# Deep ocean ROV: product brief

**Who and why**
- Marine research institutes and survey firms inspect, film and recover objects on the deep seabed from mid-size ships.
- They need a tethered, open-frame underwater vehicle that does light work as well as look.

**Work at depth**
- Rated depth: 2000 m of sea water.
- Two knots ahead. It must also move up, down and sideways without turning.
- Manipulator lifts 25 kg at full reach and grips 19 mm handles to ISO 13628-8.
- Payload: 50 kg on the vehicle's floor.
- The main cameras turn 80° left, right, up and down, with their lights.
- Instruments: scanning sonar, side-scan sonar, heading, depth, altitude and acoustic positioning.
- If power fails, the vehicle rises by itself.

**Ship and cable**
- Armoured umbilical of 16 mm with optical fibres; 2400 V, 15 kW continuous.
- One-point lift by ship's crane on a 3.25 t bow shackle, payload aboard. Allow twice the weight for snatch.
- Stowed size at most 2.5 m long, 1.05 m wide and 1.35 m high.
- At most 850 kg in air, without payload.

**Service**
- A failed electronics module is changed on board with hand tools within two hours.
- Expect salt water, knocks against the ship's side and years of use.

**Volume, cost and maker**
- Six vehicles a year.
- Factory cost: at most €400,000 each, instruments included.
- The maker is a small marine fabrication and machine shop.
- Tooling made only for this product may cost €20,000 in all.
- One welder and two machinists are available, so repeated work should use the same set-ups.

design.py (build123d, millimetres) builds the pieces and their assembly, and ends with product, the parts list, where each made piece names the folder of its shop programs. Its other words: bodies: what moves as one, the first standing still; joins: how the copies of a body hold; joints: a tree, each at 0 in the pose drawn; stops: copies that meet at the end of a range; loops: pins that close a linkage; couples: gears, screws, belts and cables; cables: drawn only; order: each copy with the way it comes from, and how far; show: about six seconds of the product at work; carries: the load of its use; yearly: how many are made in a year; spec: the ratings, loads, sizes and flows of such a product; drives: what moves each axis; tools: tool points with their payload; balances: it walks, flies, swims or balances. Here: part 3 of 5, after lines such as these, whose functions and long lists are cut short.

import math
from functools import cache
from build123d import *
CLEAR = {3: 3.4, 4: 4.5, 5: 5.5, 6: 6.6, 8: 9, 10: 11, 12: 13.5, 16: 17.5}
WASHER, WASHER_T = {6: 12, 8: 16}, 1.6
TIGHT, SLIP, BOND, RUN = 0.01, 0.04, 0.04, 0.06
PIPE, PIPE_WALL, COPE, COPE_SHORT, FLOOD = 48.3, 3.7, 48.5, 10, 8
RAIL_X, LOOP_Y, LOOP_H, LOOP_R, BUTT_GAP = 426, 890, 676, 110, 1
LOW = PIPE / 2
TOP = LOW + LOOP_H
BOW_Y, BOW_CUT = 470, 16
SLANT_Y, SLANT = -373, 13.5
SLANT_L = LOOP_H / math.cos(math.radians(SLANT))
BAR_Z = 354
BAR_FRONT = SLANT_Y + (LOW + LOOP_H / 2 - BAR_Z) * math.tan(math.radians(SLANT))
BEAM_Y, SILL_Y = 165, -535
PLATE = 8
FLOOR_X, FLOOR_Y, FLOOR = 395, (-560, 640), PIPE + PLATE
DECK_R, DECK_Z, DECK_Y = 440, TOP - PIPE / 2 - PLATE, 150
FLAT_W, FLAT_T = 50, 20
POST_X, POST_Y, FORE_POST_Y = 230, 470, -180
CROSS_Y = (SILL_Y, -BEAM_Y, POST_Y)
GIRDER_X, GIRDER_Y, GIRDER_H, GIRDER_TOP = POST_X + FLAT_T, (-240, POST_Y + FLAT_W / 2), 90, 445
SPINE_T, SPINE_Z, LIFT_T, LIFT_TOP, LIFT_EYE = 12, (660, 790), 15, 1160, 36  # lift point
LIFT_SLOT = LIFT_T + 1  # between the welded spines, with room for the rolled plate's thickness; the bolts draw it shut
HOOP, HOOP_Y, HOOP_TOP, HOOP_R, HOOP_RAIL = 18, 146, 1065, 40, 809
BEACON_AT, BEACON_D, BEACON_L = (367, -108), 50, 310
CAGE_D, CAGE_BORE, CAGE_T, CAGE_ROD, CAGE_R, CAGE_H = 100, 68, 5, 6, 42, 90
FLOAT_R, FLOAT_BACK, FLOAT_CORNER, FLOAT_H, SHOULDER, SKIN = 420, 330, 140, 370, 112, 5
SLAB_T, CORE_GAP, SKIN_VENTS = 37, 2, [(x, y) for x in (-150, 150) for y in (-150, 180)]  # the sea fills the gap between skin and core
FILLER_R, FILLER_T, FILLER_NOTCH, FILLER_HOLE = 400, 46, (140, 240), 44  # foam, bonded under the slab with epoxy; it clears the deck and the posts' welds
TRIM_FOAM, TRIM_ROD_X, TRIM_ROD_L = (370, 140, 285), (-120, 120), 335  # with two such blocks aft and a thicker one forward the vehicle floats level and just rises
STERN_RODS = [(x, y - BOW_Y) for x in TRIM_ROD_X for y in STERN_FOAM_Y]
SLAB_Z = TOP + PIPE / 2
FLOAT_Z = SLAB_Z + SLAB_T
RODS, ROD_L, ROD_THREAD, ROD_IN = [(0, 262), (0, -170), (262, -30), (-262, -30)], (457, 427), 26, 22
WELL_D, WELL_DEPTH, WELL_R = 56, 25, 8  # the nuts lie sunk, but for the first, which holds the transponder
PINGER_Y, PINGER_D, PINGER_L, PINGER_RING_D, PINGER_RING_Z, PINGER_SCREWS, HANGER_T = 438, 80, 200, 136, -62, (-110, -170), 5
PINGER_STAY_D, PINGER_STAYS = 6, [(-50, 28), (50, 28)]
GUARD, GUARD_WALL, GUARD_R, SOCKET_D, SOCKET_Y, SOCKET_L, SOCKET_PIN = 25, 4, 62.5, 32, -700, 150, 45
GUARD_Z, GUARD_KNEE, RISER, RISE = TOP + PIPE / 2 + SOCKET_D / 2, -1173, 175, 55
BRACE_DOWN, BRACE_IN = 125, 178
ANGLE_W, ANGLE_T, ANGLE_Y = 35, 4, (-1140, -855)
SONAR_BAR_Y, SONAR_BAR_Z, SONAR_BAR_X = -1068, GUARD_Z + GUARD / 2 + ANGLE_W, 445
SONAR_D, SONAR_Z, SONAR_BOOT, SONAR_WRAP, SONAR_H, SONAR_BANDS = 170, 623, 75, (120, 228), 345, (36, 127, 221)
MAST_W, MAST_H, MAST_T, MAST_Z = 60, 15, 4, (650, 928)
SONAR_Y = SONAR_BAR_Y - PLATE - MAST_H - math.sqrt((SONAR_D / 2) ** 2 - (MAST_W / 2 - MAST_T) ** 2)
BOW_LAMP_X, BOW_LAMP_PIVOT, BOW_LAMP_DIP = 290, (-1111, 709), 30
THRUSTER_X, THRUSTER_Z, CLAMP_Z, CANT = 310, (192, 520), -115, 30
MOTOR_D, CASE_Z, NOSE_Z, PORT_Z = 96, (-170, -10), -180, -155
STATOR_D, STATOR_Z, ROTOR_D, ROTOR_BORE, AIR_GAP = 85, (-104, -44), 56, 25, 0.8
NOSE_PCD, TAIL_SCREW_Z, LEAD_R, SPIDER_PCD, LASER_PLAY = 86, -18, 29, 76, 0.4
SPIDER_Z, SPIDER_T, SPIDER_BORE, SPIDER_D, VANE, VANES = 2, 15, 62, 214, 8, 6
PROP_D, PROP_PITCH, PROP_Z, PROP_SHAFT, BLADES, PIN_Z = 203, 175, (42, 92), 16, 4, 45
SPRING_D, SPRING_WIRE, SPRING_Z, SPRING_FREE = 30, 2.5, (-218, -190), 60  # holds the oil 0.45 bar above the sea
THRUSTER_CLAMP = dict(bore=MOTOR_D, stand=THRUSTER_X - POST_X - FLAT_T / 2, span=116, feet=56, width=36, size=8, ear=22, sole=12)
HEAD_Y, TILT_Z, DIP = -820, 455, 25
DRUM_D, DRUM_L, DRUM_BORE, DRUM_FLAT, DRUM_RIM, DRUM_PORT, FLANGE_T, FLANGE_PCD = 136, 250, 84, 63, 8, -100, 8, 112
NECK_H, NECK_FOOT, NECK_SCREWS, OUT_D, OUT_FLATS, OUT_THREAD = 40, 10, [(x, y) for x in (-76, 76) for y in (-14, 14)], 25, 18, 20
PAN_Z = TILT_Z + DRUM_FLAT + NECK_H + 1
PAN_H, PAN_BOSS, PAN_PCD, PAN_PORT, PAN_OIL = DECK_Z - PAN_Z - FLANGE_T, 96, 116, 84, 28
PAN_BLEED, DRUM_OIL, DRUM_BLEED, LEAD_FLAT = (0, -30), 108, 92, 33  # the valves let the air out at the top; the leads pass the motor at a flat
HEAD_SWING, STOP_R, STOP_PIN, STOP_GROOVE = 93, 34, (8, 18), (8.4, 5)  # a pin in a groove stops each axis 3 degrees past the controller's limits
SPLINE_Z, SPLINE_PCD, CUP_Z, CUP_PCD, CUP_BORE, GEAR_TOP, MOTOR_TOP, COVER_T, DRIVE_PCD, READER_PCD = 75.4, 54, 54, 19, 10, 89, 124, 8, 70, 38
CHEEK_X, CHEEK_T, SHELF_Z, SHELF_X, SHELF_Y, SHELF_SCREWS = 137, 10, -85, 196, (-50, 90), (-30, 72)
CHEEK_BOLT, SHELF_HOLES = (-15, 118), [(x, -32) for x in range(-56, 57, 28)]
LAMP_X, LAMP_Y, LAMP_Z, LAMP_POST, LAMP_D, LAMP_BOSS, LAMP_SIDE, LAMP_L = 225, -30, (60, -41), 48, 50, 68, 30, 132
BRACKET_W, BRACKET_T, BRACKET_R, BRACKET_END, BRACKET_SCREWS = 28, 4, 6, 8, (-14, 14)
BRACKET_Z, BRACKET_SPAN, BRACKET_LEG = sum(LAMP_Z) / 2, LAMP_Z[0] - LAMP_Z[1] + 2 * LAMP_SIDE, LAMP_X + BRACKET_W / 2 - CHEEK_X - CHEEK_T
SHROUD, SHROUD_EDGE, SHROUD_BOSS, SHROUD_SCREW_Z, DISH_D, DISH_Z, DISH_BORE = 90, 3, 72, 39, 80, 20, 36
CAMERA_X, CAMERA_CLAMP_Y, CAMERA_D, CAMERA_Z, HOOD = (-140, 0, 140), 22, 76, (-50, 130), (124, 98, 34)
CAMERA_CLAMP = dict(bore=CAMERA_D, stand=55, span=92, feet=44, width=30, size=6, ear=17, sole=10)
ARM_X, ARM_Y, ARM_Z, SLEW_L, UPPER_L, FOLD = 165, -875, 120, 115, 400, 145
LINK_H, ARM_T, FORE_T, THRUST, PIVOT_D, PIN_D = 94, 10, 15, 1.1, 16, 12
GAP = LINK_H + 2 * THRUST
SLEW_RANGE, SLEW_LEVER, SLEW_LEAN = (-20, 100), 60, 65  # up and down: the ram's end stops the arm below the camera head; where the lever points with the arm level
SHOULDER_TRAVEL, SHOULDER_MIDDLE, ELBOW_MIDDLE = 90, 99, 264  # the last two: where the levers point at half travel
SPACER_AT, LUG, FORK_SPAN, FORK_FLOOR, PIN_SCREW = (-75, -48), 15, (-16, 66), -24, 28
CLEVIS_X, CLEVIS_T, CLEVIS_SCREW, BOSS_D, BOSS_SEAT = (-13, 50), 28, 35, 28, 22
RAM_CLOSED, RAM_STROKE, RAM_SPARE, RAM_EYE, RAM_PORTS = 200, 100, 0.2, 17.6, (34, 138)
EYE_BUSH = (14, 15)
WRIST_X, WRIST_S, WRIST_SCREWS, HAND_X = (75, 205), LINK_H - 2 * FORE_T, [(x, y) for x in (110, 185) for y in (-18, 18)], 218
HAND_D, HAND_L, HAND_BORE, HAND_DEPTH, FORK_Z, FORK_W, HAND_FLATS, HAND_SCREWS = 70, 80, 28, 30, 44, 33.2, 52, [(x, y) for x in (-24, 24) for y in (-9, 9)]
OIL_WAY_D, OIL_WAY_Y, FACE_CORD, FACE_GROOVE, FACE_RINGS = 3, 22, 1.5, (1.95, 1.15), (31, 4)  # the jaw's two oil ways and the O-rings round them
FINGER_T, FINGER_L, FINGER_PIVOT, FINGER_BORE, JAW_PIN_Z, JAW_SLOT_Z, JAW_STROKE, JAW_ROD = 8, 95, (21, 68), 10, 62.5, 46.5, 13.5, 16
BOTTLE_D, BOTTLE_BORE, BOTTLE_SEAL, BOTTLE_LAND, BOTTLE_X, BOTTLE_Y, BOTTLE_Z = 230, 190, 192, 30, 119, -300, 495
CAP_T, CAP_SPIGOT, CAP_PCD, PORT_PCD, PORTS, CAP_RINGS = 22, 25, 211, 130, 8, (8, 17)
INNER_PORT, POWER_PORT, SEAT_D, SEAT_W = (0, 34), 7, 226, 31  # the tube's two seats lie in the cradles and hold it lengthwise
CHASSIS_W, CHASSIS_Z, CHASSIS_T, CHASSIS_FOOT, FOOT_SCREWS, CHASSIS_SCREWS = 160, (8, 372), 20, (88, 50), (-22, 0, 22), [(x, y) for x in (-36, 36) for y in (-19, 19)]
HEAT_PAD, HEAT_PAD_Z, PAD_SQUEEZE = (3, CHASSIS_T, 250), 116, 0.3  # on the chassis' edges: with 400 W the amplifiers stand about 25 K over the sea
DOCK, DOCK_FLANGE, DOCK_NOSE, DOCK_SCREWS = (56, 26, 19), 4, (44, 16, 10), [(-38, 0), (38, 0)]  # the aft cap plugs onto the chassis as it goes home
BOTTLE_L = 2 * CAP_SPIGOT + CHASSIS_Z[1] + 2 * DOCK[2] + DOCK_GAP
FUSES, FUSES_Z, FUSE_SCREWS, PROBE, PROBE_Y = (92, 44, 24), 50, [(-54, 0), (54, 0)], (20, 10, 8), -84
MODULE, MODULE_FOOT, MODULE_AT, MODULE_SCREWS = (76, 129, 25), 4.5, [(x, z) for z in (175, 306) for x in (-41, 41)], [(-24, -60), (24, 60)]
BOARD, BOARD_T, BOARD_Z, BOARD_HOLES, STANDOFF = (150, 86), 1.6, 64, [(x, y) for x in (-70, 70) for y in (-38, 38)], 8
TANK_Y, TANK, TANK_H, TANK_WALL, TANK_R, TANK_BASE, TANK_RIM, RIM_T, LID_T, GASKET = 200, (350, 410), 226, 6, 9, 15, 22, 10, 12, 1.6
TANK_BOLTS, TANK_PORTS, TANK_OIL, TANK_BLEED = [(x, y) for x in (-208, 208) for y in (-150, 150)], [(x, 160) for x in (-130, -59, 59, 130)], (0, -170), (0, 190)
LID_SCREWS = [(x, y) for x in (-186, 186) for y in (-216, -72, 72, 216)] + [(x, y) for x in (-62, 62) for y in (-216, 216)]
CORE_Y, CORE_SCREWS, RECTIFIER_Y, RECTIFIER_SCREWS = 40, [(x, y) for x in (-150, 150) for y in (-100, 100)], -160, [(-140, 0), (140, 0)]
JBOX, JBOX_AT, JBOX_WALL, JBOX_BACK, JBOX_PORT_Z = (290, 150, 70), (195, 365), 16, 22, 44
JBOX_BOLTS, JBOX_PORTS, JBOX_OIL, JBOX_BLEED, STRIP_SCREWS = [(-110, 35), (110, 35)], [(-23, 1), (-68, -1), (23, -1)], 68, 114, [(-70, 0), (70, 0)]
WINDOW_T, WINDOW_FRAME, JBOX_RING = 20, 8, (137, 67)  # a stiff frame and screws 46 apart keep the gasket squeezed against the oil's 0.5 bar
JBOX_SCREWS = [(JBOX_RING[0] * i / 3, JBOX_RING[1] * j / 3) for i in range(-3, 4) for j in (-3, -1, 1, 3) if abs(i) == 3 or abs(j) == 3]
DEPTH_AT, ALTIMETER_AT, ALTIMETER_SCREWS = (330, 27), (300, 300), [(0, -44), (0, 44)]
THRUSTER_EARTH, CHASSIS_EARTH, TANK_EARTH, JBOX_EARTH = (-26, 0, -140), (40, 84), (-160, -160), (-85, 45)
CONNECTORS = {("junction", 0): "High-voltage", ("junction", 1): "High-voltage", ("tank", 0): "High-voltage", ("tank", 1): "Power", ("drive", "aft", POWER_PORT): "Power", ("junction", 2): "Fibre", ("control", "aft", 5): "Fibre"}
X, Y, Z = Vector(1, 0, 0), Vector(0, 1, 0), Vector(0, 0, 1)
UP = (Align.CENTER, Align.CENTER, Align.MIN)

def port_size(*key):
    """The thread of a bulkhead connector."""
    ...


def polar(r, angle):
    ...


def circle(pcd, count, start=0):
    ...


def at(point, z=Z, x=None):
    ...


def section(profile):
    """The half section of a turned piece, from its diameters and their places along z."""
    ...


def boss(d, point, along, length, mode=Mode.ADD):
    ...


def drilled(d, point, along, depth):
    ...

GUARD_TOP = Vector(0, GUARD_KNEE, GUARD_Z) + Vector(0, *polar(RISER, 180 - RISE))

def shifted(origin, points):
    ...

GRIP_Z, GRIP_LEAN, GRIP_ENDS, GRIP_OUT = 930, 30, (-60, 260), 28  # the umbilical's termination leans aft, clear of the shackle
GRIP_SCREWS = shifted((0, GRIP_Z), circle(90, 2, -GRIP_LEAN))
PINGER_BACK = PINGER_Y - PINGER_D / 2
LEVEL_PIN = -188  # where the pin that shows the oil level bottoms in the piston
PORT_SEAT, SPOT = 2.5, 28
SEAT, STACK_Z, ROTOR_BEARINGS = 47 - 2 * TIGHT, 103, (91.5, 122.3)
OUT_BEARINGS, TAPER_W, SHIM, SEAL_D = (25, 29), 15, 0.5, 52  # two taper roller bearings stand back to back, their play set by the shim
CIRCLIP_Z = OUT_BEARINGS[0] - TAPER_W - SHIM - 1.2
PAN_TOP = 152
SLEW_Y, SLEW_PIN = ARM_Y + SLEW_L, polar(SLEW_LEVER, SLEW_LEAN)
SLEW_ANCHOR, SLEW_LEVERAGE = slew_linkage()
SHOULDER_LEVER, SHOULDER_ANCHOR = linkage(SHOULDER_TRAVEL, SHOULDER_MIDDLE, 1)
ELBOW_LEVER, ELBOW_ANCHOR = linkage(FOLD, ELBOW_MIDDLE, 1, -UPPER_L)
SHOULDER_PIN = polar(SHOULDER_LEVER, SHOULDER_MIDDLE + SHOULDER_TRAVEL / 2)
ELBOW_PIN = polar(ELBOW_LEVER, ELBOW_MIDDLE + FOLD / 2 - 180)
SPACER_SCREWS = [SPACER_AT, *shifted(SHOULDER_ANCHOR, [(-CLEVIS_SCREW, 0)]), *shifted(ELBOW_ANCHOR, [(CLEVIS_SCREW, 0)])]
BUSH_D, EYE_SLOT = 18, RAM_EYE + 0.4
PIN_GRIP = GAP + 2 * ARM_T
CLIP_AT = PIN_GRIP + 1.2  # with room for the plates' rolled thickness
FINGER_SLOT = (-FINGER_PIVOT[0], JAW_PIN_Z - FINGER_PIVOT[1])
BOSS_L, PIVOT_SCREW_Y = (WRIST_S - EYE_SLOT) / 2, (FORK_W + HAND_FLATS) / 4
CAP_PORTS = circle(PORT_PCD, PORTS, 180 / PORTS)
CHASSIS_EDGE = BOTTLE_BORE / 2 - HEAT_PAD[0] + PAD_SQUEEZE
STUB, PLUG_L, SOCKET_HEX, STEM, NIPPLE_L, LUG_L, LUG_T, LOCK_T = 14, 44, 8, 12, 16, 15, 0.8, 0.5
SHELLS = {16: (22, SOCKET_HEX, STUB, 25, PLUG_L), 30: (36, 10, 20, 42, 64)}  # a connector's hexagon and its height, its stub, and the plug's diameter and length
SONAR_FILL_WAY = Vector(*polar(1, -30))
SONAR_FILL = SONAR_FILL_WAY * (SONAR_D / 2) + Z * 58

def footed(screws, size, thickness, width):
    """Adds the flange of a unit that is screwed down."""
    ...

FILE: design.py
def make_altimeter():
    with BuildPart() as sounder:
        footed(ALTIMETER_SCREWS, 6, 8, (70, 0))
        revolve(section([(0, -20), (54, -20, 3), (54, 0), (64, 0), (64, 100, -12), (16, 100), (16, 100 + STUB), (0, 100 + STUB)]), Axis.Z)
    return sounder.part


def make_anode():
    with BuildPart() as anode:
        with BuildSketch():
            SlotOverall(100, 40, rotation=90)
        extrude(amount=18, taper=12)
        drilled(CLEAR[8], (0, 0, 0), Z, 18)
        drilled(18, (0, 0, 8), Z, 10)
    return anode.part


def make_umbilical_grip():
    """y is up, z away from the lift plate."""
    with BuildPart() as grip:
        footed(circle(math.dist(*GRIP_SCREWS), 2), 10, 10, (0, 50))
        boss(44, (0, GRIP_ENDS[0], GRIP_OUT), Y, 150)
        with Locations(at((0, GRIP_ENDS[0] + 150, GRIP_OUT), Y)):
            Cone(18, 10, GRIP_ENDS[1] - GRIP_ENDS[0] - 150, align=UP)  # bend restrictor
    return grip.part


def make_ram_barrel():
    with BuildPart() as barrel:
        Cylinder(12, RAM_EYE)
        boss(16, (0, 0, 0), X, 16)
        boss(32, (16, 0, 0), X, RAM_CLOSED - 48)
        for x in RAM_PORTS:
            boss(12, (x, 0, 0), Y, 24)
        drilled(25 + RUN, (26, 0, 0), X, RAM_STROKE + 16)
        drilled(12 + RUN, (26, 0, 0), X, RAM_CLOSED)
        Hole(EYE_BUSH[0] / 2)
    return barrel.part


def make_ram_rod():
    with BuildPart() as rod:
        Cylinder(12, RAM_EYE)
        boss(12, (0, 0, 0), -X, RAM_CLOSED - 42)
        boss(25, (42 - RAM_CLOSED, 0, 0), -X, 16)
        Hole(EYE_BUSH[0] / 2)
    return rod.part


WRIST_PORTS = [(x, z) for x in (135, 160) for z in (-12, 12)]


def make_wrist_motor():
    with BuildPart() as motor:
        with Locations((sum(WRIST_X) / 2, 0)):
            Box(WRIST_X[1] - WRIST_X[0], WRIST_S, WRIST_S)
        chamfer(motor.edges().filter_by(Axis.X), 2)
        for x, z in WRIST_PORTS:
            boss(12, (x, 0, z), Y, WRIST_S / 2 + 8)
        for p in WRIST_SCREWS:
            for s in (-1, 1):
                drilled(8, (*p, s * WRIST_S / 2), -s * Z, 13)
        drilled(24 + RUN, (WRIST_X[1], 0, 0), -X, 70)
    return motor.part


def make_wrist_flange():
    """The rotary union's two ports open in its face, each inside an O-ring."""
    with BuildPart() as flange:
        inside = WRIST_X[1] - HAND_X
        revolve(section([(0, inside - 70), (24, inside - 70), (24, inside + 0.2), (HAND_D, inside + 0.2, 1), (HAND_D, 0, 0.5), (HAND_BORE - SLIP, 0), (HAND_BORE - SLIP, 2, 0.5), (0, 2)]), Axis.Z)
        for p in HAND_SCREWS:
            drilled(6, p, -Z, 11.5)
        seats = [bore + 2 * FACE_CORD + 0.1 for bore in FACE_RINGS]
        with BuildSketch():
            Circle(seats[0] / 2)
            Circle(seats[0] / 2 - FACE_GROOVE[0], mode=Mode.SUBTRACT)
            with Locations((0, OIL_WAY_Y)):
                Circle(seats[1] / 2)
        extrude(amount=-FACE_GROOVE[1], mode=Mode.SUBTRACT)
        for y in (0, OIL_WAY_Y):
            drilled(OIL_WAY_D, (0, y, 2), -Z, 10)
    return flange.part


# Where the copies lie, and the order in which they go together
PLACES, WHERE, BODY, GROUPS, JOINS, JOINTS, DRIVES, LOOPS, COUPLES, STOPS, PLUGS, SOCKETS, NIPPLES, EARTHS = {}, {}, {}, [], [], [], [], [], [], [], {}, {}, {}, {}


def numbers(vector):
    return [round(v, 4) + 0 for v in vector]


def shell(key):
    return SHELLS[port_size(*key) if key in CONNECTORS else 16]


class Kit:
    """Copies that are put together in one place, about one origin; a way is the side that a copy comes from."""

    def __init__(self, origin=Location(), body="frame"):
        self.origin, self.body, self.steps = origin, body, []

    def point(self, p):
        return (self.origin * Location(Vector(p))).position

    def way(self, v):
        return self.point(v) - self.origin.position

    def kit(self, place=Location(), body=None):
        return Kit(self.origin * place, body or self.body)

    def copy(self, piece, place=Location(), body=None):
        PLACES.setdefault(piece, []).append(self.origin * place)
        name = f"{piece}-{len(PLACES[piece])}"
        WHERE[name], BODY[name] = self.origin * place, body or self.body
        return name

    def step(self, names, way=None, travel=400, **words):
        if isinstance(way, list):
            words["path"] = [numbers(self.way(move)) for move in way]
        elif way is not None:
            words.update({"from": numbers(self.way(way)), "travel": travel})
        self.steps.append({"put": names, **words})

    def put(self, piece, place=Location(), way=None, travel=400, body=None, join=None, to=(), **words):
        name = self.copy(piece, place, body)
        self.step([name], way, travel, **words)
        JOINS.extend([name, other, join] for other in to)
        return name

    def weld(self, piece, place, way, *to, **words):
        return self.put(piece, place, way, join="weld", to=to, **words)

    def screws(self, piece, points, way, body=None, then=None, washers=False):
        size, length = piece.rpartition(" ")[2].split("x")
        for kind, lift in [("Washer " + size, 0), (piece, WASHER_T)] if washers else [(piece, 0)]:
            names = [self.copy(kind, at(Vector(p) + way * lift, way), body) for p in points]
            self.step(names, [way * (int(length) + 5), *then] if then else way, int(length) + 5)

    def earth(self, key, point, way, toward):
        """The toothed washer lies under the lug, on a spot that is masked from the coat; the screw goes in without thread locker."""
        self.put("Lock washer", at(point, way), way)
        EARTHS[key] = self.put("Earth lug", at(Vector(point) + way * LOCK_T, way, toward), way)
        self.screws("Screw M4x8", [Vector(point) + way * (LUG_T + LOCK_T)], way)

    def bearing(self, size, z, way, inner, outer):
        rings = [self.copy(f"Bearing {size} inner", Pos(0, 0, z), inner), self.copy(f"Bearing {size} outer", Pos(0, 0, z), outer)]
        self.step(rings, way)
        return rings

    def take(self, name, kit, way=None, travel=400):
        name = f"{name} {1 + sum(g['group'].rpartition(' ')[0] == name for g in GROUPS)}"
        GROUPS.append({"group": name, "steps": kit.steps})
        self.step(["@" + name], way, travel)

    def plug(self, key, point, way, path=None):
        PLUGS[key] = self.put(f"{CONNECTORS[key]} plug" if key in CONNECTORS else "Plug", at(point, way), path or way, shell(key)[2] + 5)

    def socket(self, key, point, way, plugged=True):
        SOCKETS[key] = self.put(f"{CONNECTORS[key]} socket" if key in CONNECTORS else "Socket", at(point, way), way, STEM + 5)
        if plugged:
            self.plug(key, Vector(point) + Vector(way) * shell(key)[1], way)

    def plug_in(self, key):
        """For a socket of a unit that was put in without its plugs; this kit lies about the vehicle's origin."""
        seat = WHERE[SOCKETS[key]] * Pos(0, 0, shell(key)[1])
        self.plug(key, seat.position, seat.z_axis.direction)

    def nipple(self, key, point, way):
        NIPPLES[key] = self.put("Hose nipple", at(point, way), way, PLATE + 5)

    def joint(self, name, on, point, axis, kind="hinge", **words):
        JOINTS.append({"name": name, "type": kind, "on": on, "moves": name, "at": numbers(self.point(point)), "axis": numbers(self.way(axis)), **words})


def level(points, z):
    return [(*p, z) for p in points]


def frame_weldment():
    frame, sides = Kit(), {}
    for s in (1, -1):
        side = Kit()
        loop = side.put("Side loop", at((s * RAIL_X, 0, LOW), X, Y))
        up = Vector(0, *polar(1, 90 + SLANT))
        middle = Vector(s * RAIL_X, SLANT_Y, LOW + LOOP_H / 2)
        post = side.weld("Slant post", at(middle - up * (SLANT_L / 2), up, X), s * X, loop, turn={"at": numbers(middle), "axis": [1, 0, 0], "angle": 18})
        bar = side.weld("Side bar", at((s * RAIL_X, BAR_FRONT, BAR_Z), Y, -X), [Z * 200, -Y * 24, X * s * 100], loop, post)
        hoop = Kit()
        arch_ = hoop.put("Side hoop", at((s * RAIL_X, 0, SLAB_Z), X, Y))
        hoop.weld("Hoop rail", at((s * RAIL_X, -HOOP_Y, HOOP_RAIL), Y, -X), -Z, arch_)
        cage = Vector(s * BEACON_AT[0], BEACON_AT[1], HOOP_TOP + CAGE_T / 2)
        ring = hoop.weld("Cage ring", Pos(cage - Z * CAGE_T), -s * X, arch_)
        hoop.weld("Inner arch", at(cage, X, Y), Z, ring)
        hoop.weld("Outer arch", at(cage, -Y, X), Z, ring)
        side.take("hoop", hoop, Z)
        JOINS.append([arch_, loop, "weld"])
        side.weld("Beacon foot", at((s * BEACON_AT[0], BEACON_AT[1], SLAB_Z), Z, s * X), -s * X, loop)
        side.weld("Guard socket", at((s * RAIL_X, SOCKET_Y, GUARD_Z), -Y, X), Z, loop)
        side.weld("Vertran bar", at((s * RAIL_X, THRUSTER_CLAMP["stand"] + FLAT_T * (s < 0), TOP), s * Y, Vector(-s * polar(1, CANT)[0], 0, -polar(1, CANT)[1])), Vector(-s * polar(1, CANT)[0], 0, -polar(1, CANT)[1]), loop)
        sides[s] = side, loop, bar
    frame.take("side", sides[1][0])
    loop = sides[1][1]
    pipes = {(y, z): frame.weld("Cross pipe" if z == LOW else "Lift beam", at((-RAIL_X, y, z), X, -Z), -X, loop, travel=1000) for y, z in [*((y, LOW) for y in CROSS_Y), (BEAM_Y, TOP), (-BEAM_Y, TOP)]}
    stern = frame.weld("Stern bar", at((-RAIL_X, LOOP_Y, BAR_Z), X, Y), -X, loop, sides[1][2], travel=1000)
    bows = {s: frame.weld("Ring bow", at((0, s * BOW_Y, TOP), Z, s * X), -X, loop, travel=1000) for s in (-1, 1)}
    for x in (LIFT_SLOT / 2, -LIFT_SLOT / 2 - SPINE_T):
        frame.weld("Lift spine", at((x, 0, 0), X, Y), -X, pipes[-BEAM_Y, TOP], pipes[BEAM_Y, TOP], travel=600)
    floor = frame.weld("Floor plate", Pos(0, 0, PIPE), -X, *[p for (y, z), p in pipes.items() if z == LOW], travel=1000)
    frame.weld("Arm pad", Pos(ARM_X, 0, PIPE - FLAT_T), -Z, floor, travel=100)
    decks = {}
    for s, piece in ((-1, "Fore deck"), (1, "Aft deck")):
        kit = frame.kit(at((0, s * BOW_Y, DECK_Z), Z, s * X))
        decks[s] = kit.put(piece)
        for p in RODS + STERN_RODS * (s > 0):
            kit.weld("Rod post", Pos(*p, PLATE), Z, decks[s])
        frame.take("deck", kit, [-Z * 55, -X * 1000] if s > 0 else [-X * 45, -Z * 55, -X * 1000])
        JOINS.extend([decks[s], other, "weld"] for other in (bows[s], pipes[s * BEAM_Y, TOP], loop))
    for s in (1, -1):
        aft = frame.weld("Aft post", Pos(s * POST_X, POST_Y, FLOOR), Y, floor, decks[1], travel=300)
        fore = frame.weld("Fore post", Pos(s * (GIRDER_X + FLAT_T), FORE_POST_Y, FLOOR), -Y, floor, decks[-1], travel=900)
        frame.weld("Port girder" if s > 0 else "Starboard girder", Pos(s * GIRDER_X, 0, GIRDER_TOP), -Y, aft, fore, travel=1500)
    frame.take("side", sides[-1][0], -X)
    JOINS.extend([sides[-1][1], other, "weld"] for other in [*pipes.values(), stern, *bows.values(), *decks.values()])
    return frame


def thruster(name, origin):
    unit = Kit(origin)
    rotor, tail = unit.kit(body=name), unit.kit()
    shaft = rotor.put("Thruster shaft")
    magnets = rotor.put("Thruster rotor", Pos(0, 0, STATOR_Z[0]), -Z, join="glue", to=[shaft])
    for size, z, way in ((6202, -124.8, -Z), (6203, -34, Z)):
        JOINS.append([rotor.bearing(size, z, way, name, "frame")[0], shaft, "press"])
    rotor.put("Seal ring", way=Z, join="press", to=[shaft])
    cone = tail.put("Thruster tail")
    seat = [tail.copy("Seal cup"), tail.copy("Seal seat")]
    tail.step(seat, -Z)
    JOINS.append([seat[0], cone, "press"])
    tail.put("O-ring 80x3", Pos(0, 0, -28.5), -Z, join="snap", to=[cone])
    case = unit.put("Motor case")
    stator = [unit.copy(p, Pos(0, 0, STATOR_Z[0])) for p in ("Thruster stator", "Thruster windings")]
    unit.step(stator, Z)
    JOINS.append([stator[0], case, "glue"])
    unit.take("rotor", rotor, Z)
    unit.take("tail", tail, Z)
    for u in circle(2, 4, 45):
        unit.screws("Sunk screw M5x16", [Vector(*u) * (MOTOR_D / 2 - 0.35) + Z * TAIL_SCREW_Z], Vector(*u))
    resolver = [unit.copy("Resolver stator", Pos(0, 0, -142)), unit.copy("Resolver rotor", Pos(0, 0, -141), name)]
    unit.step(resolver, -Z)
    JOINS.extend([[resolver[0], case, "glue"], [resolver[1], shaft, "glue"]])
    unit.put("Socket", at((MOTOR_D / 2 - PORT_SEAT, 0, PORT_Z), X), X)
    unit.put("Fill valve", at((0, MOTOR_D / 2 - PORT_SEAT, PORT_Z), Y), Y, 15)
    unit.earth(name, THRUSTER_EARTH, -Z, -Y)
    unit.put("Diaphragm", way=-Z)
    piston = unit.put("Compensator piston", way=-Z)
    unit.put("Level pin", at((0, 0, LEVEL_PIN), -Z), -Z, join="press", to=[piston])
    unit.put("Compensator spring", Pos(0, 0, SPRING_Z[0]), -Z)
    unit.put("Thruster nose", way=-Z)
    unit.screws("Screw M4x20", level(circle(NOSE_PCD, 4, 45), NOSE_Z), -Z)
    unit.put("Nozzle spider", Pos(0, 0, SPIDER_Z), Z)
    unit.screws("Screw M5x25", level(circle(SPIDER_PCD, 3), SPIDER_Z + SPIDER_T), Z)
    unit.put("Dowel 5x32", at((-16, 0, PIN_Z), X), X, body=name, join="press", to=[shaft])
    unit.put("Nozzle", way=Z)
    for u in circle(2, 3, 60):
        unit.screws("Sunk screw M4x20", [Vector(*u) * 116.7 + Z * (SPIDER_Z + SPIDER_T / 2)], Vector(*u))
    unit.put("Propeller", way=Z, body=name)
    unit.put("Propeller cone", way=Z, body=name)
    unit.put("Washer M6", Pos(0, 0, 110), Z, body=name)
    unit.put("Propeller screw", Pos(0, 0, 110 + WASHER_T), Z, body=name)
    unit.joint(name, "frame", (0, 0, 0), Z)
    DRIVES.append({"joint": name, "by": [stator[0], magnets], "rated": 8, "peak": 12, "speed": 10800, "brake": False})
    return unit

def mount_thruster(rov, name, clamp_at, axis, out, plug_way, way):
    unit = thruster(name, at(clamp_at - axis * CLAMP_Z, axis, plug_way))
    seat = at(clamp_at, axis, out.cross(axis))
    case, across, c = unit.steps[0]["put"], out.cross(axis) / 2, THRUSTER_CLAMP
    away = [out * 200] if way == out else [-axis * 170, X * clamp_at.X]
    rov.put("Thruster saddle", seat, [out * 30, way * 400], join="clamp", to=case)
    rov.screws("Screw M8x30", [clamp_at + out * (c["sole"] - c["stand"]) + across * (s * c["feet"]) for s in (-1, 1)], out, then=[out * 60, *away], washers=True)
    rov.take("thruster", unit, way)
    rov.put("Thruster cap", seat, [out * 60, *away], join="clamp", to=case)
    rov.screws("Screw M8x50", [clamp_at + out * c["ear"] + across * (s * c["span"]) for s in (-1, 1)], out, then=away)
    rov.plug(name, unit.point((MOTOR_D / 2 - PORT_SEAT + SOCKET_HEX, 0, PORT_Z)), plug_way)
    THRUSTERS[name] = unit


def head_drive(name, origin, fixed, turn=0):
    unit, spinning = Kit(origin, fixed), name + " rotor"
    case = unit.put("Gear case")
    for z, way in zip(OUT_BEARINGS, (-Z, Z)):
        rings = [unit.copy("Taper cone", at((0, 0, z), way), name), unit.copy("Taper cup", at((0, 0, z), way))]
        unit.step(rings, way)
        JOINS.append([rings[1], case, "press"])
    output = unit.kit(Rot(0, 0, turn), name)
    output.steps = unit.steps
    spindle = output.put("Output shaft", way=Z)
    output.put("Shim ring", Pos(0, 0, CIRCLIP_Z + 1.2), -Z)
    output.put("Circlip 25", Pos(0, 0, CIRCLIP_Z), -Z, join="snap", to=[spindle])
    unit.put("Lip seal", way=-Z, join="press", to=[case])
    unit.put("O-ring 78x3", Pos(0, 0, 14), Z, join="snap", to=[case])
    cup = output.put("Flexspline", Pos(0, 0, CUP_Z), Z)
    output.step([output.copy("Cup screw", Pos(*p, CUP_Z + 3.6)) for p in circle(CUP_PCD, 6)], Z, 15)  # tightened to 9 N m, they pass 90 N m
    unit.put("Circular spline", Pos(0, 0, SPLINE_Z), Z)
    unit.screws("Screw M3x12", level(circle(SPLINE_PCD, 12), SPLINE_Z + 6.5), Z)
    motor, rotor = unit.kit(), unit.kit(body=spinning)
    shaft = rotor.put("Drive shaft")
    magnets = rotor.put("Head rotor", Pos(0, 0, STACK_Z), Z, join="glue", to=[shaft])
    for z, way in zip(ROTOR_BEARINGS, (-Z, Z)):
        JOINS.append([rotor.bearing(6800, z, way, spinning, fixed)[0], shaft, "press"])
    shell = motor.put("Drive case")
    stator = [motor.copy(p, Pos(0, 0, STACK_Z)) for p in ("Head stator", "Head windings")]
    motor.step(stator, Z)
    JOINS.append([stator[0], shell, "glue"])
    motor.take("rotor", rotor, Z)
    motor.put("Drive cover", way=Z)
    wave = motor.put("Wave generator", Pos(0, 0, SPLINE_Z), -Z, body=spinning)
    motor.screws("Set screw M3x5", [(8.99, 0, SPLINE_Z + 8.8)], X, spinning)
    unit.take("motor", motor, Z)
    top = MOTOR_TOP + COVER_T
    unit.screws("Screw M4x55", level(circle(DRIVE_PCD, 3, 30), top), Z)
    unit.put("Encoder ring", Pos(0, 0, top + 1), Z, body=spinning, join="glue", to=[shaft])
    unit.put("Encoder reader", Pos(0, 0, top), Z)
    unit.screws("Screw M3x10", level(circle(READER_PCD, 2), top + 3), Z)
    unit.joint(name, fixed, (0, 0, 0), Z if name == "pan" else -Z, range=[turn - HEAD_SWING, turn + HEAD_SWING])
    unit.joint(spinning, fixed, (0, 0, STACK_Z), Z if name == "pan" else -Z)
    COUPLES.append({"follows": spinning, "drive": name, "ratio": -100, "between": [wave, cup], "unit": True})
    DRIVES.append({"joint": name, "by": [stator[0], magnets], "rated": 24, "peak": 54, "speed": 30, "brake": False})
    HEAD_DRIVES[name] = unit
    return unit


def stop_pin(kit, name, plate):
    """It is pressed into the piece that the drive turns, and ends 1 short of the floor of the gear case's groove."""
    drive, travel = HEAD_DRIVES[name], next(j["range"] for j in JOINTS if j["name"] == name)
    tip = drive.origin * Rot(0, 0, sum(travel) / 2) * at((STOP_R, 0, STOP_GROOVE[1] - 1), -Z)
    pin = kit.put("Dowel 8x18", kit.origin.inverse() * tip, (kit.origin.inverse() * drive.origin).z_axis.direction, 30, join="press", to=[plate])
    STOPS.extend({"joint": name, "at": end, "between": [pin, drive.steps[0]["put"][0]]} for end in travel)


def lamp_unit(kit, key, foot, out, back):
    """The lamp's boss stands on foot."""
    lamp = kit.kit(at(foot + out * LAMP_SIDE - back * LAMP_BOSS, back, -out))
    lamp.step([lamp.copy("Lamp"), lamp.copy("Lamp glass")])
    lamp.put("Lamp diffuser", way=-Z)
    lamp.screws("Set screw M5x10", [(-LAMP_D / 2 - 10, 0, SHROUD_SCREW_Z)], -X)
    lamp.plug(key, (0, 0, LAMP_L), Z)
    return lamp


def mount_camera(kit, key, foot, out, hood):
    centre = Vector(foot) + out * CAMERA_CLAMP["stand"]
    camera = kit.kit(at(centre - Y * CAMERA_CLAMP_Y, Y, out.cross(Y) * -1))
    camera.step([camera.copy("Camera"), camera.copy("Camera port")])
    if hood:
        camera.put("Camera hood", Pos(0, 0, CAMERA_Z[0] - 20), -Z)
        camera.put("Set screw M5x10", at((-52, 0, CAMERA_Z[0] - 20 + HOOD[2] - 7), -X), -X, 25)
    camera.plug(key, (0, 0, CAMERA_Z[1]), Z)
    seat = at(centre, Y, out.cross(Y))
    case, c, away = camera.steps[0]["put"][:1], CAMERA_CLAMP, [out * 60, -Y * 500]
    kit.put("Camera saddle", seat, out, 100, join="clamp", to=case)
    kit.screws("Screw M6x20", [Vector(foot) + out * c["sole"] + X * (s * c["feet"] / 2) for s in (-1, 1)], out, then=away, washers=True)
    kit.take("camera", camera, out, 100)
    kit.put("Camera cap", seat, out, 100, join="clamp", to=case)
    kit.screws("Screw M6x40", [centre + out * c["ear"] + X * (s * c["span"] / 2) for s in (-1, 1)], out, then=away)


def camera_head():
    head = Kit(Pos(0, HEAD_Y, TILT_Z), "pan")
    head.put("Tilt drum", at((0, 0, 0), X, Y))
    head.socket("tilt", (DRUM_PORT, 0, DRUM_FLAT), Z)  # its leads are joined to the drive's through the idler's end
    head.nipple("tilt", (DRUM_OIL, 0, DRUM_FLAT), Z)
    head.put("Fill valve", Pos(DRUM_BLEED, 0, DRUM_FLAT), Z, 15)
    ends = {s: at((s * (DRUM_L / 2 + FLANGE_T), 0, 0), -s * X, Y) for s in (1, -1)}
    pan = Kit(Pos(0, HEAD_Y, PAN_Z))
    pan.put("Pan housing", Pos(0, 0, FLANGE_T))
    pan.socket("pan", (0, DRUM_D / 2 - PORT_SEAT, FLANGE_T + PAN_PORT), Y)  # its leads reach out of the mouth, and lie coiled once the drive is in
    pan.nipple("pan", (0, DRUM_D / 2 - PORT_SEAT, FLANGE_T + PAN_OIL), Y)
    pan.put("Fill valve", Pos(*PAN_BLEED, FLANGE_T + PAN_TOP), Z, 15)
    pan.take("drive", head_drive("pan", pan.origin, "frame"), -Z)
    pan.screws("Sunk screw M5x20", circle(FLANGE_PCD, 4, 45), -Z)
    neck = pan.kit(body="pan")
    stop_pin(neck, "pan", neck.put("Head neck", Pos(0, 0, -1 - NECK_H)))
    pan.take("neck", neck, -Z)
    pan.screws("Screw M8x25", [(0, 0, 16 - NECK_H)], -Z, "pan")
    head.take("drive", head_drive("tilt", head.origin * ends[1], "pan", -DIP), X)
    idler = head.kit(ends[-1])
    cap = idler.put("Idler cap")
    idler.put("O-ring 78x3", Pos(0, 0, 14), Z, join="snap", to=[cap])
    head.take("idler", idler, -X)
    for s, end in ends.items():
        head.screws("Sunk screw M5x20", [(end * Pos(*p)).position for p in circle(FLANGE_PCD, 4, 45)], s * X)
    head.take("pan unit", pan, Z)
    head.screws("Screw M6x20", level(NECK_SCREWS, DRUM_FLAT + NECK_FOOT), Z)
    cradle_ = head.kit(Rot(DIP, 0, 0), "tilt")
    cradle_.steps = head.steps
    for s in (1, -1):
        side, face = cradle_.kit(), s * (CHEEK_X + CHEEK_T)
        plate = side.put("Drive cheek" if s > 0 else "Idler cheek", at((s * CHEEK_X - CHEEK_T * (s < 0), 0, 0), X, Y))
        if s > 0:
            stop_pin(side, "tilt", plate)
        else:
            side.put("Idler bush", at((-CHEEK_X, 0, 0), -X), X, join="press", to=[plate])
        side.screws("Screw M6x12", [(face, *CHEEK_BOLT)], s * X, washers=True)  # for a cable clip
        side.put("Lamp bracket", at((face + s * BRACKET_LEG, LAMP_Y + s * BRACKET_W / 2, BRACKET_Z), -s * Y, Z), s * X)
        side.screws("Screw M6x12", [(face + s * BRACKET_T, LAMP_Y, BRACKET_Z + z) for z in BRACKET_SCREWS], s * X)
        for k, way in enumerate((Z, -Z)):
            foot = Vector(s * LAMP_X, LAMP_Y, LAMP_Z[k]) + way * LAMP_SIDE
            side.take("lamp", lamp_unit(side, ("lamp", s, k), foot, -way, Y), s * X, 100)
            side.screws("Screw M8x16", [foot + way * BRACKET_T], way, washers=True)
        cradle_.take("cheek", side, s * X)
    cradle_.put("Washer M8 large", at((CHEEK_X + CHEEK_T, 0, 0), X), X)
    cradle_.screws("Screw M8x20", [(CHEEK_X + CHEEK_T + 2, 0, 0)], X)
    cradle_.put("Camera shelf", Pos(0, 0, SHELF_Z - PLATE), -Z)
    cradle_.screws("Screw M5x20", [(s * (CHEEK_X + CHEEK_T / 2), y, SHELF_Z - PLATE) for s in (-1, 1) for y in SHELF_SCREWS], -Z)
    for x in CAMERA_X:
        mount_camera(cradle_, ("camera", x), (x, CAMERA_CLAMP_Y, SHELF_Z - PLATE), -Z, x == 0)
    return head


RAM_BAR, RAM_RING = (160, 210), math.pi * (25 ** 2 - 12 ** 2) / 4  # working and relief pressure, and the area that pulls
LOAD_CHECK = True  # the arm has no brakes: check valves lock the oil in when a valve shuts


def ram(kit, name, on, moved, anchor, pin, axis, way, lever):
    """Puts a cylinder between its anchor on one link and a pin of the next."""
    anchor, pin = Vector(anchor), Vector(pin)
    line, out = (pin - anchor).normalized(), (pin - anchor).length - RAM_CLOSED
    unit = kit.kit()
    pair = [unit.copy("Ram barrel", at(anchor, axis, line), name + " barrel"), unit.copy("Ram rod", at(pin, axis, line), name + " rod")]
    unit.step(pair)
    for half, eye in zip(pair, (anchor, pin)):
        unit.put("Eye bush", at(eye - axis * (EYE_BUSH[1] / 2), axis), axis, 30, BODY[half], "press", [half])
    kit.take("ram", unit, way)
    kit.joint(name + " barrel", on, anchor, axis, range=[-40, 40])
    kit.joint(name + " rod", name + " barrel", pin, line, "slide", range=[round(-out, 2), round(RAM_STROKE - out, 2)])
    LOOPS.append({"between": [name + " rod", moved], "at": numbers(kit.point(pin)), "axis": numbers(kit.way(axis))})
    # Slew: the pull at the top; level it is 1.24 times that, hanging 0.37. Shoulder and elbow: at half travel; at the ends it is 0.7 and 0.3 of that, still more than the load there
    rated, peak = (math.floor(bar / 1e4 * RAM_RING * lever) for bar in RAM_BAR)
    DRIVES.append({"joint": name, "by": pair, "rated": rated, "peak": peak, "speed": 20, "brake": LOAD_CHECK})
    RAMS[name] = pair[0]


def clevis(kit, point, back, way):
    kit.put("Ram clevis", at(point, way, back), way, 150)


def anchor_pin(kit, point, axis, plate):
    start = Vector(point) - axis * (PIN_GRIP / 2)
    pin = kit.put("Anchor pin", at(start, axis), -axis, 150, join="press", to=[plate])
    kit.put("Circlip 12", at(start + axis * CLIP_AT, axis), axis, 20, join="snap", to=[pin])


def hand_unit(fore):
    hand = fore.kit(at((HAND_X, 0, 0), X, Y), "wrist")
    body, piston = hand.put("Jaw body"), hand.kit(body="jaw")
    hand.put("O-ring 16x2", Pos(0, 0, 37.65), Z)
    hand.put("Oil way plug", at((0, HAND_D / 2, HAND_DEPTH - 3), Y), Y, 15)
    rod = piston.put("Jaw piston")
    piston.put("O-ring 24x2", Pos(0, 0, 7), -Z)
    hand.take("piston", piston, -Z)
    face = hand.kit()
    face.steps = fore.steps
    for bore, y in zip(FACE_RINGS, (0, OIL_WAY_Y)):
        face.put(f"O-ring {bore}x{FACE_CORD}", Pos(0, y, FACE_CORD / 2 - FACE_GROOVE[1]), Z)
    fore.take("hand", hand, X)
    hand.steps = fore.steps
    hand.screws("Screw M6x45", level(HAND_SCREWS, FORK_Z - 8), Z)
    hand.joint("jaw", "wrist", (0, 0, JAW_PIN_Z), Z, "slide", range=[0, JAW_STROKE])
    for name, s, y in (("thumb", 1, FINGER_T / 2), ("upper finger", -1, FINGER_T + 0.3), ("lower finger", -1, -2 * FINGER_T - 0.3)):
        pivot = Vector(s * FINGER_PIVOT[0], y, FINGER_PIVOT[1])
        finger = hand.kit(at(pivot, -s * Y, Z), name)
        blade = finger.put("Finger")
        finger.put("Finger bush", way=Z, join="press", to=[blade])
        hand.take("finger", finger, Z)
        hand.joint(name, "wrist", pivot, s * Y, range=[-1, 37])
        LOOPS.append({"between": [name, "jaw"], "type": "slot", "at": numbers(hand.point((0, y, JAW_PIN_Z))), "axis": numbers(hand.way(Y)), "along": numbers(hand.way(Vector(s * FINGER_SLOT[0], 0, FINGER_SLOT[1]).normalized()))})
    hand.put("Dowel 6x32", at((0, -16, JAW_PIN_Z), Y), Y, body="jaw", join="press", to=[rod])
    hand.put("Collar plug", at((0, HAND_FLATS / 2, JAW_PIN_Z), Y), Y, 15)
    for s in (-1, 1):
        hand.put("Dowel 8x50", at((s * FINGER_PIVOT[0], -25, FINGER_PIVOT[1]), Y), Y)
        hand.screws("Set screw M4x6", [(s * FINGER_PIVOT[0], PIVOT_SCREW_Y, FINGER_PIVOT[1] + 10)], Z)
    DRIVES.append({"joint": "jaw", "by": [body, rod], "rated": 2450, "peak": 2450, "speed": 6, "brake": LOAD_CHECK})  # reduced to 60 bar: a grip of 320 N on the pads and 1070 N in the V


def manipulator():
    arm = Kit(Pos(ARM_X, ARM_Y, ARM_Z), "shoulder")
    elbow, slew, half = Vector(-UPPER_L, 0, 0), Vector(0, SLEW_L, 0), LINK_H / 2
    fore = arm.kit(Pos(elbow) * Rot(0, 0, 180 - FOLD), "elbow")
    arm.joint("slew", "frame", slew, X, range=list(SLEW_RANGE))
    arm.joint("shoulder", "slew", (0, 0, 0), Z, range=[0, SHOULDER_TRAVEL])
    arm.joint("elbow", "shoulder", elbow, Z, range=[0, FOLD])
    fore.joint("wrist", "elbow", (HAND_X, 0, 0), X)
    motor = [fore.copy("Wrist motor"), fore.copy("Wrist flange", at((HAND_X, 0, 0), X, Y), "wrist")]
    fore.step(motor)
    DRIVES.append({"joint": "wrist", "by": motor, "rated": 25, "peak": 35, "speed": 180, "brake": LOAD_CHECK})
    tail = Vector(ELBOW_PIN).normalized()
    for s in (-1, 1):
        side = fore.kit()
        plate = side.put("Forearm plate", Pos(0, 0, s * (half - FORE_T / 2) - FORE_T / 2))
        side.put("Elbow boss", at((*ELBOW_PIN, s * EYE_SLOT / 2), s * Z, tail), -s * Z, join="press", to=[plate])
        fore.take("forearm plate", side, s * Z)
        fore.screws("Sunk screw M8x25", level(WRIST_SCREWS, s * half), s * Z)
    hand_unit(fore)
    outer, pin = arm.kit(body="elbow"), (Pos(elbow) * Rot(0, 0, 180 - FOLD) * Pos(*ELBOW_PIN)).position
    outer.steps = fore.steps
    ram(outer, "elbow", "shoulder", "elbow", ELBOW_ANCHOR, pin, Z, -Y, ELBOW_LEVER)
    outer.put("Dowel 12x90", Pos(pin - Z * 45), Z)
    fore.screws("Set screw M5x8", [tail * (ELBOW_LEVER + BOSS_D / 2) + Z * (s * (EYE_SLOT + BOSS_L) / 2) for s in (-1, 1)], tail)
    arm.put("Slew link", body="slew")
    slew_pin, slew_anchor = slew + Vector(0, *SLEW_PIN), slew + Vector(0, *SLEW_ANCHOR)
    ram(arm, "slew", "frame", "slew", slew_anchor, slew_pin, -X, Z, SLEW_LEVERAGE)
    arm.put("Dowel 12x90", at(slew_pin - X * 45, X), X, body="slew")
    arm.screws("Set screw M5x8", [slew_pin + Vector(PIN_SCREW, 0, PIN_D / 2 + 8)], Z, "slew")
    ram(arm, "shoulder", "shoulder", "slew", SHOULDER_ANCHOR, SHOULDER_PIN, Z, -X, SHOULDER_LEVER)
    arm.put("Dowel 12x90", Pos(*SHOULDER_PIN, -45), Z, body="slew")
    arm.screws("Set screw M5x8", [Vector(*SHOULDER_PIN, PIN_SCREW) - X * (PIN_D / 2 + 8)], -X, "slew")
    for s in (-1, 1):
        side = arm.kit()
        plate = side.put("Upper arm plate", Pos(0, 0, s * (GAP + ARM_T) / 2 - ARM_T / 2))
        for x in (0, -UPPER_L):
            side.put("Pivot bush", at((x, 0, s * GAP / 2), s * Z), -s * Z, join="press", to=[plate])
        arm.take("arm plate", side, s * Z)
        if s < 0:
            clevis(arm, SHOULDER_ANCHOR, -X, Y)
            arm.take("forearm", fore, Z)
            arm.put("Arm spacer", Pos(*SPACER_AT, -GAP / 2), Z)
            clevis(arm, ELBOW_ANCHOR, X, -Y)
        arm.screws("Screw M8x25", level(SPACER_SCREWS, s * PIN_GRIP / 2), s * Z)
        for x, body in ((0, "slew"), (-UPPER_L, "elbow")):
            arm.put("Pivot screw", at((x, 0, s * half), s * Z), s * Z, 40, body)
    for p in (SHOULDER_ANCHOR, ELBOW_ANCHOR):
        anchor_pin(arm, p, -Z, plate)
    base = arm.kit(body="frame")
    foot = base.put("Arm foot", Pos(0, -ARM_Y, FLOOR - ARM_Z))
    cheeks = {s: base.weld("Base cheek", at(slew + X * (s * (GAP + ARM_T) / 2 - ARM_T / 2), X, Y), Z, foot) for s in (-1, 1)}
    for s, plate in cheeks.items():
        base.put("Pivot bush", at(slew + X * (s * GAP / 2), s * X), -s * X, 30, join="press", to=[plate])
    base.take("arm links", arm, -Y, 600)
    for s in (-1, 1):
        base.put("Pivot screw", at(slew + X * (s * half), s * X), s * X, 40, "slew")
    clevis(base, slew_anchor, Y, Z)
    anchor_pin(base, slew_anchor, -X, cheeks[1])
    for s in (-1, 1):
        base.screws("Screw M8x25", [slew_anchor + Vector(s * PIN_GRIP / 2, CLEVIS_SCREW)], s * X)
    return base, fore


def chassis_unit(name, rack, modules):
    """All that hangs on the fore cap, and comes out of the tube with it."""
    spreader, under = rack.kit(), -CHASSIS_T / 2
    chassis = spreader.put("Chassis", at((0, 0, 0), Y, -X))
    spreader.put("Chassis foot", way=-Z)
    spreader.screws("Sunk screw M5x20", [(x, 0, 0) for x in FOOT_SCREWS], -Z)
    rack.take("chassis", spreader, Z)
    rack.screws("Screw M5x16", level(CHASSIS_SCREWS, CHASSIS_Z[0]), Z)
    for u in (X, -X):
        rack.put("Heat pad", at(u * CHASSIS_EDGE + Z * HEAT_PAD_Z, Z, u), u, 50, join="glue", to=[chassis])
    rack.put("Dock socket", Pos(0, 0, CHASSIS_Z[1]), Z)
    rack.screws("Screw M4x10", level(DOCK_SCREWS, CHASSIS_Z[1] + 4), Z)
    for piece, (face, (x, z)) in zip(modules, [(f, p) for f in (1, -1) for p in MODULE_AT]):
        seat = at((x, face * CHASSIS_T / 2, z), face * Y, -face * X)
        rack.put(piece, seat, face * Y, 100)
        rack.screws("Screw M4x10", [(seat * Pos(*p, MODULE_FOOT)).position for p in MODULE_SCREWS], face * Y)
    if name == "drive":
        rack.put("Fuse block", at((0, under, FUSES_Z), -Y, X), -Y, 100)
        rack.screws("Screw M4x10", [(x, under - 4, FUSES_Z) for x, _ in FUSE_SCREWS], -Y)
    rack.earth(name, (CHASSIS_EARTH[0], under, CHASSIS_EARTH[1]), -Y, -X)
    posts = [(x, CHASSIS_T / 2, BOARD_Z + z) for x, z in BOARD_HOLES]
    rack.step([rack.copy("Standoff", at(p, Y)) for p in posts], Y, 20)
    BOARDS[name] = rack.put("Control board", at((0, CHASSIS_T / 2 + STANDOFF, BOARD_Z), Y, -X), Y, 100)
    rack.screws("Screw M3x6", [Vector(p) + Y * (STANDOFF + BOARD_T) for p in posts], Y)


def housing(name, s, modules):
    unit = Kit(at((s * BOTTLE_X, BOTTLE_Y, BOTTLE_Z), Y, -X))
    unit.put("Housing tube")
    for end, origin in (("fore", Location()), ("aft", at((0, 0, BOTTLE_L), -Z, -X))):
        cap = unit.kit(origin)
        plate = cap.put("Power cap" if (name, end) == ("drive", "aft") else "End cap")
        for z in CAP_RINGS:
            cap.put("O-ring 185x3.5", Pos(0, 0, z), Z, join="snap", to=[plate])
        if (name, end) == ("control", "fore"):
            cap.socket((name, end, PORTS), (*INNER_PORT, -CAP_T), -Z)
        elif (name, end) != ("drive", "aft"):
            cap.put("Relief valve", at((*INNER_PORT, -CAP_T), -Z), -Z, STEM + 5)
        for k, p in enumerate(CAP_PORTS):
            cap.socket((name, end, k), (*p, -CAP_T), -Z)
        inside = INSIDES[name, end] = cap.kit(Pos(0, 0, CAP_SPIGOT))
        inside.steps = cap.steps
        if end == "fore":
            inside.put("Leak probe", Pos(0, PROBE_Y, 0), Z, join="glue", to=[plate])
            chassis_unit(name, inside, modules)
        else:
            inside.put("Dock plug", way=Z)
            inside.screws("Sunk screw M5x16", level(CHASSIS_SCREWS, DOCK_FLANGE), Z)
        way = -Z if end == "fore" else Z
        unit.take("end cap", cap, way, 500)
        unit.screws("Screw M6x35", [(origin * Pos(*p, -CAP_T)).position for p in circle(CAP_PCD, 4, 45)], way)
    return unit


def transformer_tank():
    tank = Kit(Pos(0, TANK_Y, FLOOR))
    base = tank.put("Tank base")
    walls = [tank.weld("Tank wall", Pos(0, 0, TANK_BASE) * Rot(0, 0, a), Z, base) for a in (0, 180)]
    JOINS.append([*walls, "weld"])
    rim = TANK_BASE + TANK_H + RIM_T
    tank.weld("Tank rim", Pos(0, 0, rim - RIM_T), Z, *walls)
    tank.earth("tank", (*TANK_EARTH, TANK_BASE), Z, Y)
    for piece, y, screws in (("Transformer", CORE_Y, CORE_SCREWS), ("Rectifier", RECTIFIER_Y, RECTIFIER_SCREWS)):
        tank.put(piece, Pos(0, y, TANK_BASE), Z)
        tank.screws("Screw M6x16", level(shifted((0, y), screws), TANK_BASE + 9), Z)  # driven with a 300 mm extension
    tank.put("Tank gasket", Pos(0, 0, rim), Z)
    lid = tank.kit(Pos(0, 0, rim + GASKET + LID_T))
    lid.put("Tank lid", Pos(0, 0, -LID_T))
    for k, p in enumerate(TANK_PORTS):
        lid.socket(("tank", k), p, Z, False)
    lid.nipple("tank", TANK_OIL, Z)
    lid.put("Fill valve", Pos(*TANK_BLEED), Z, 15)
    tank.take("lid", lid, Z)  # the sockets' leads are joined while it is propped open
    tank.screws("Screw M6x25", level(LID_SCREWS, rim + GASKET + LID_T), Z, washers=True)
    return tank


def junction_box():
    box = Kit(at((-GIRDER_X - FLAT_T / 2, *JBOX_AT), -X, -Y))
    box.put("Junction box")
    box.put("Terminal strip", Pos(0, 0, JBOX_BACK), Z)
    box.screws("Screw M4x12", level(STRIP_SCREWS, JBOX_BACK + 4), Z)
    box.earth("junction", (*JBOX_EARTH, JBOX_BACK), Z, X)
    for k, (x, s) in enumerate(JBOX_PORTS):
        box.socket(("junction", k), (x, s * JBOX[1] / 2, JBOX_PORT_Z), s * Y, False)
    box.nipple("junction", (JBOX_OIL, JBOX[1] / 2, JBOX_PORT_Z), Y)
    box.put("Fill valve", at((JBOX_BLEED, JBOX[1] / 2, JBOX_PORT_Z), Y), Y, 15)
    box.put("Junction gasket", Pos(0, 0, JBOX[2]), Z)
    box.put("Junction lid", Pos(0, 0, JBOX[2] + GASKET), Z)
    box.put("Junction frame", Pos(0, 0, JBOX[2] + GASKET + WINDOW_T), Z)
    box.screws("Screw M6x40", level(JBOX_SCREWS, JBOX[2] + GASKET + WINDOW_T + WINDOW_FRAME), Z)
    return box


def bow_guard():
    guard = Kit()
    hoop = guard.put("Bow guard")
    down = -Vector(0, *polar(1, 180 - RISE))
    angles = []
    for s in (1, -1):
        start = GUARD_TOP + X * (s * (RAIL_X - BRACE_IN))
        line = (X * (s * BRACE_IN) + down * BRACE_DOWN).normalized()
        guard.weld("Guard brace", at(start, line, (down * BRACE_IN - X * (s * BRACE_DOWN)).normalized()), (down * BRACE_IN - X * (s * BRACE_DOWN)).normalized(), hoop, travel=100)
        angles.append(guard.weld("Guard angle", at((s * (RAIL_X - ANGLE_T / 2), ANGLE_Y[s < 0], SONAR_BAR_Z), s * Y, s * X), Z, hoop))
    bar = guard.weld("Sonar bar", at((0, SONAR_BAR_Y - PLATE / 2, SONAR_BAR_Z + FLAT_W / 2), X, -Y), Z, *angles)
    guard.weld("Sonar mast", at((0, SONAR_BAR_Y - PLATE, MAST_Z[0]), Z, -X), Z, bar)
    ear = BOW_LAMP_X + LAMP_SIDE + LAMP_POST
    for s in (1, -1):
        guard.weld("Lamp ear", at((s * ear - CHEEK_T * (s < 0), *BOW_LAMP_PIVOT), X, Y), -Z, bar)
    for s in (1, -1):
        pivot, out = Vector(s * ear, *BOW_LAMP_PIVOT), -s * X
        guard.put("Lamp post", at(pivot, out), out, 100)
        guard.take("lamp", lamp_unit(guard, ("bow lamp", s), pivot + out * LAMP_POST, out, Vector(0, *polar(1, BOW_LAMP_DIP))), out, 100)
        guard.screws("Screw M8x70", [pivot - out * CHEEK_T], -out)
    sonar = Kit(Pos(0, SONAR_Y, SONAR_Z))
    unit = [sonar.copy("Sonar case"), sonar.copy("Sonar boot"), sonar.copy("Sonar transducer", body="sonar")]
    sonar.step(unit)
    sonar.put("Fill valve", at(SONAR_FILL - SONAR_FILL_WAY, SONAR_FILL_WAY), SONAR_FILL_WAY, 15)
    sonar.put("Sonar wrap", Pos(0, 0, SONAR_WRAP[0]), Z, join="glue", to=unit[:1])
    sonar.plug("sonar", (0, 0, SONAR_H), Z)
    sonar.joint("sonar", "frame", (0, 0, SONAR_BOOT), Z)
    DRIVES.append({"joint": "sonar", "by": [unit[0], unit[2]], "rated": 0.2, "peak": 0.3, "speed": 120, "brake": False})
    guard.take("sonar", sonar, Z)
    for z in SONAR_BANDS:
        guard.put("Band clamp", at((0, SONAR_Y, SONAR_Z + z), Z, Y), join="clamp", to=["Sonar mast-1", "Sonar wrap-1" if z > SONAR_BOOT else unit[1]], in_place="opened")
    for x in (-250, 190):
        guard.put("Guard tie", at(GUARD_TOP + X * (x + 25), X), join="tie", to=[hoop], in_place="tied")
    guard.put("Guard tie", at((RAIL_X, sum(ANGLE_Y) / 2 - 5, GUARD_Z), Y), join="tie", to=[hoop], in_place="tied")
    return guard


def fit_float(rov, s):
    seat = rov.kit(at((0, s * BOW_Y, FLOAT_Z), Z, s * X))
    seat.steps = rov.steps
    seat.step([seat.copy("Float rod" if k else "Hanger rod", Pos(*p, ROD_L[k > 0] - SLAB_T - ROD_IN)) for k, p in enumerate(RODS)], Z, 60)
    step = seat.kit(Pos(0, 0, -SLAB_T))
    slab = step.put("Foam slab")
    step.put("Deck filler", Pos(0, 0, -FILLER_T), -Z, join="glue", to=[slab])
    seat.take("slab", step, Z, 600)
    block = seat.kit()
    core = block.put("Float core")
    for k, p in enumerate(RODS):
        block.put("Rod sleeve" if k else "Hanger sleeve", Pos(*p, -SLAB_T), -Z, join="glue", to=[core])
    block.put("Float skin", way=Z)
    seat.take("float", block, Z, 600)
    hanger = seat.kit(Pos(0, 0, FLOAT_H))
    top = hanger.put("Pinger hanger")
    back = hanger.weld("Pinger back", at((0, PINGER_BACK, 0), -Y, X), -Z, top)
    ring = hanger.weld("Pinger ring", Pos(0, PINGER_Y, PINGER_RING_Z), Y, back)
    for x, y in PINGER_STAYS:
        hanger.weld("Pinger stay", Pos(x, PINGER_Y + y, PINGER_RING_Z + HANGER_T), Y, top, ring)
    hanger.put("Transponder", Pos(0, PINGER_Y, 0), -Z)
    hanger.screws("Screw M6x16", [(0, PINGER_BACK - HANGER_T, z) for z in PINGER_SCREWS], -Y)
    hanger.plug(("transponder", s), (0, PINGER_Y, -PINGER_L), -Z)
    seat.take("transponder", hanger, Z)
    tops = [(*p, FLOAT_H + (-WELL_DEPTH if k else HANGER_T)) for k, p in enumerate(RODS)]
    seat.step([seat.copy("Washer M12 large", Pos(p)) for p in tops], Z, 60)
    seat.step([seat.copy("Nut M12", Pos(p) * Pos(0, 0, 3)) for p in tops], Z, 60)


def fit_trim_foam(rov, y, hung):
    """A block hangs under the aft deck, on rods in its posts, or stands on the floor, with nuts below it."""
    seat = rov.kit(at((0, y, DECK_Z), -Z, X) if hung else Pos(0, y, FLOOR))
    seat.steps, high, end = rov.steps, TRIM_FOAM[2], TRIM_ROD_L - ROD_IN - 1
    rods, to_stern = [(x, 0) for x in TRIM_ROD_X], [-Y * (LOOP_Y - 100 - y), Z * 700]
    if not hung:
        seat.put("Fore foam", way=-Y, travel=900)
    seat.step([seat.copy("Trim rod", Pos(*p, end)) for p in rods], [Z * 35, *to_stern] if hung else -Z, TRIM_ROD_L)
    if hung:
        seat.put("Trim foam", way=[Z * (end + 2), *to_stern])
    for piece, z in (("Washer M12 large", high), ("Nut M12", high + 3)):
        seat.step([seat.copy(piece, Pos(*p, z)) for p in rods], [Z * 200, -Y * 900])
    if not hung:
        seat.step([seat.copy("Nut M12", at((*p, -PLATE), -Z)) for p in rods], -Z, 25)
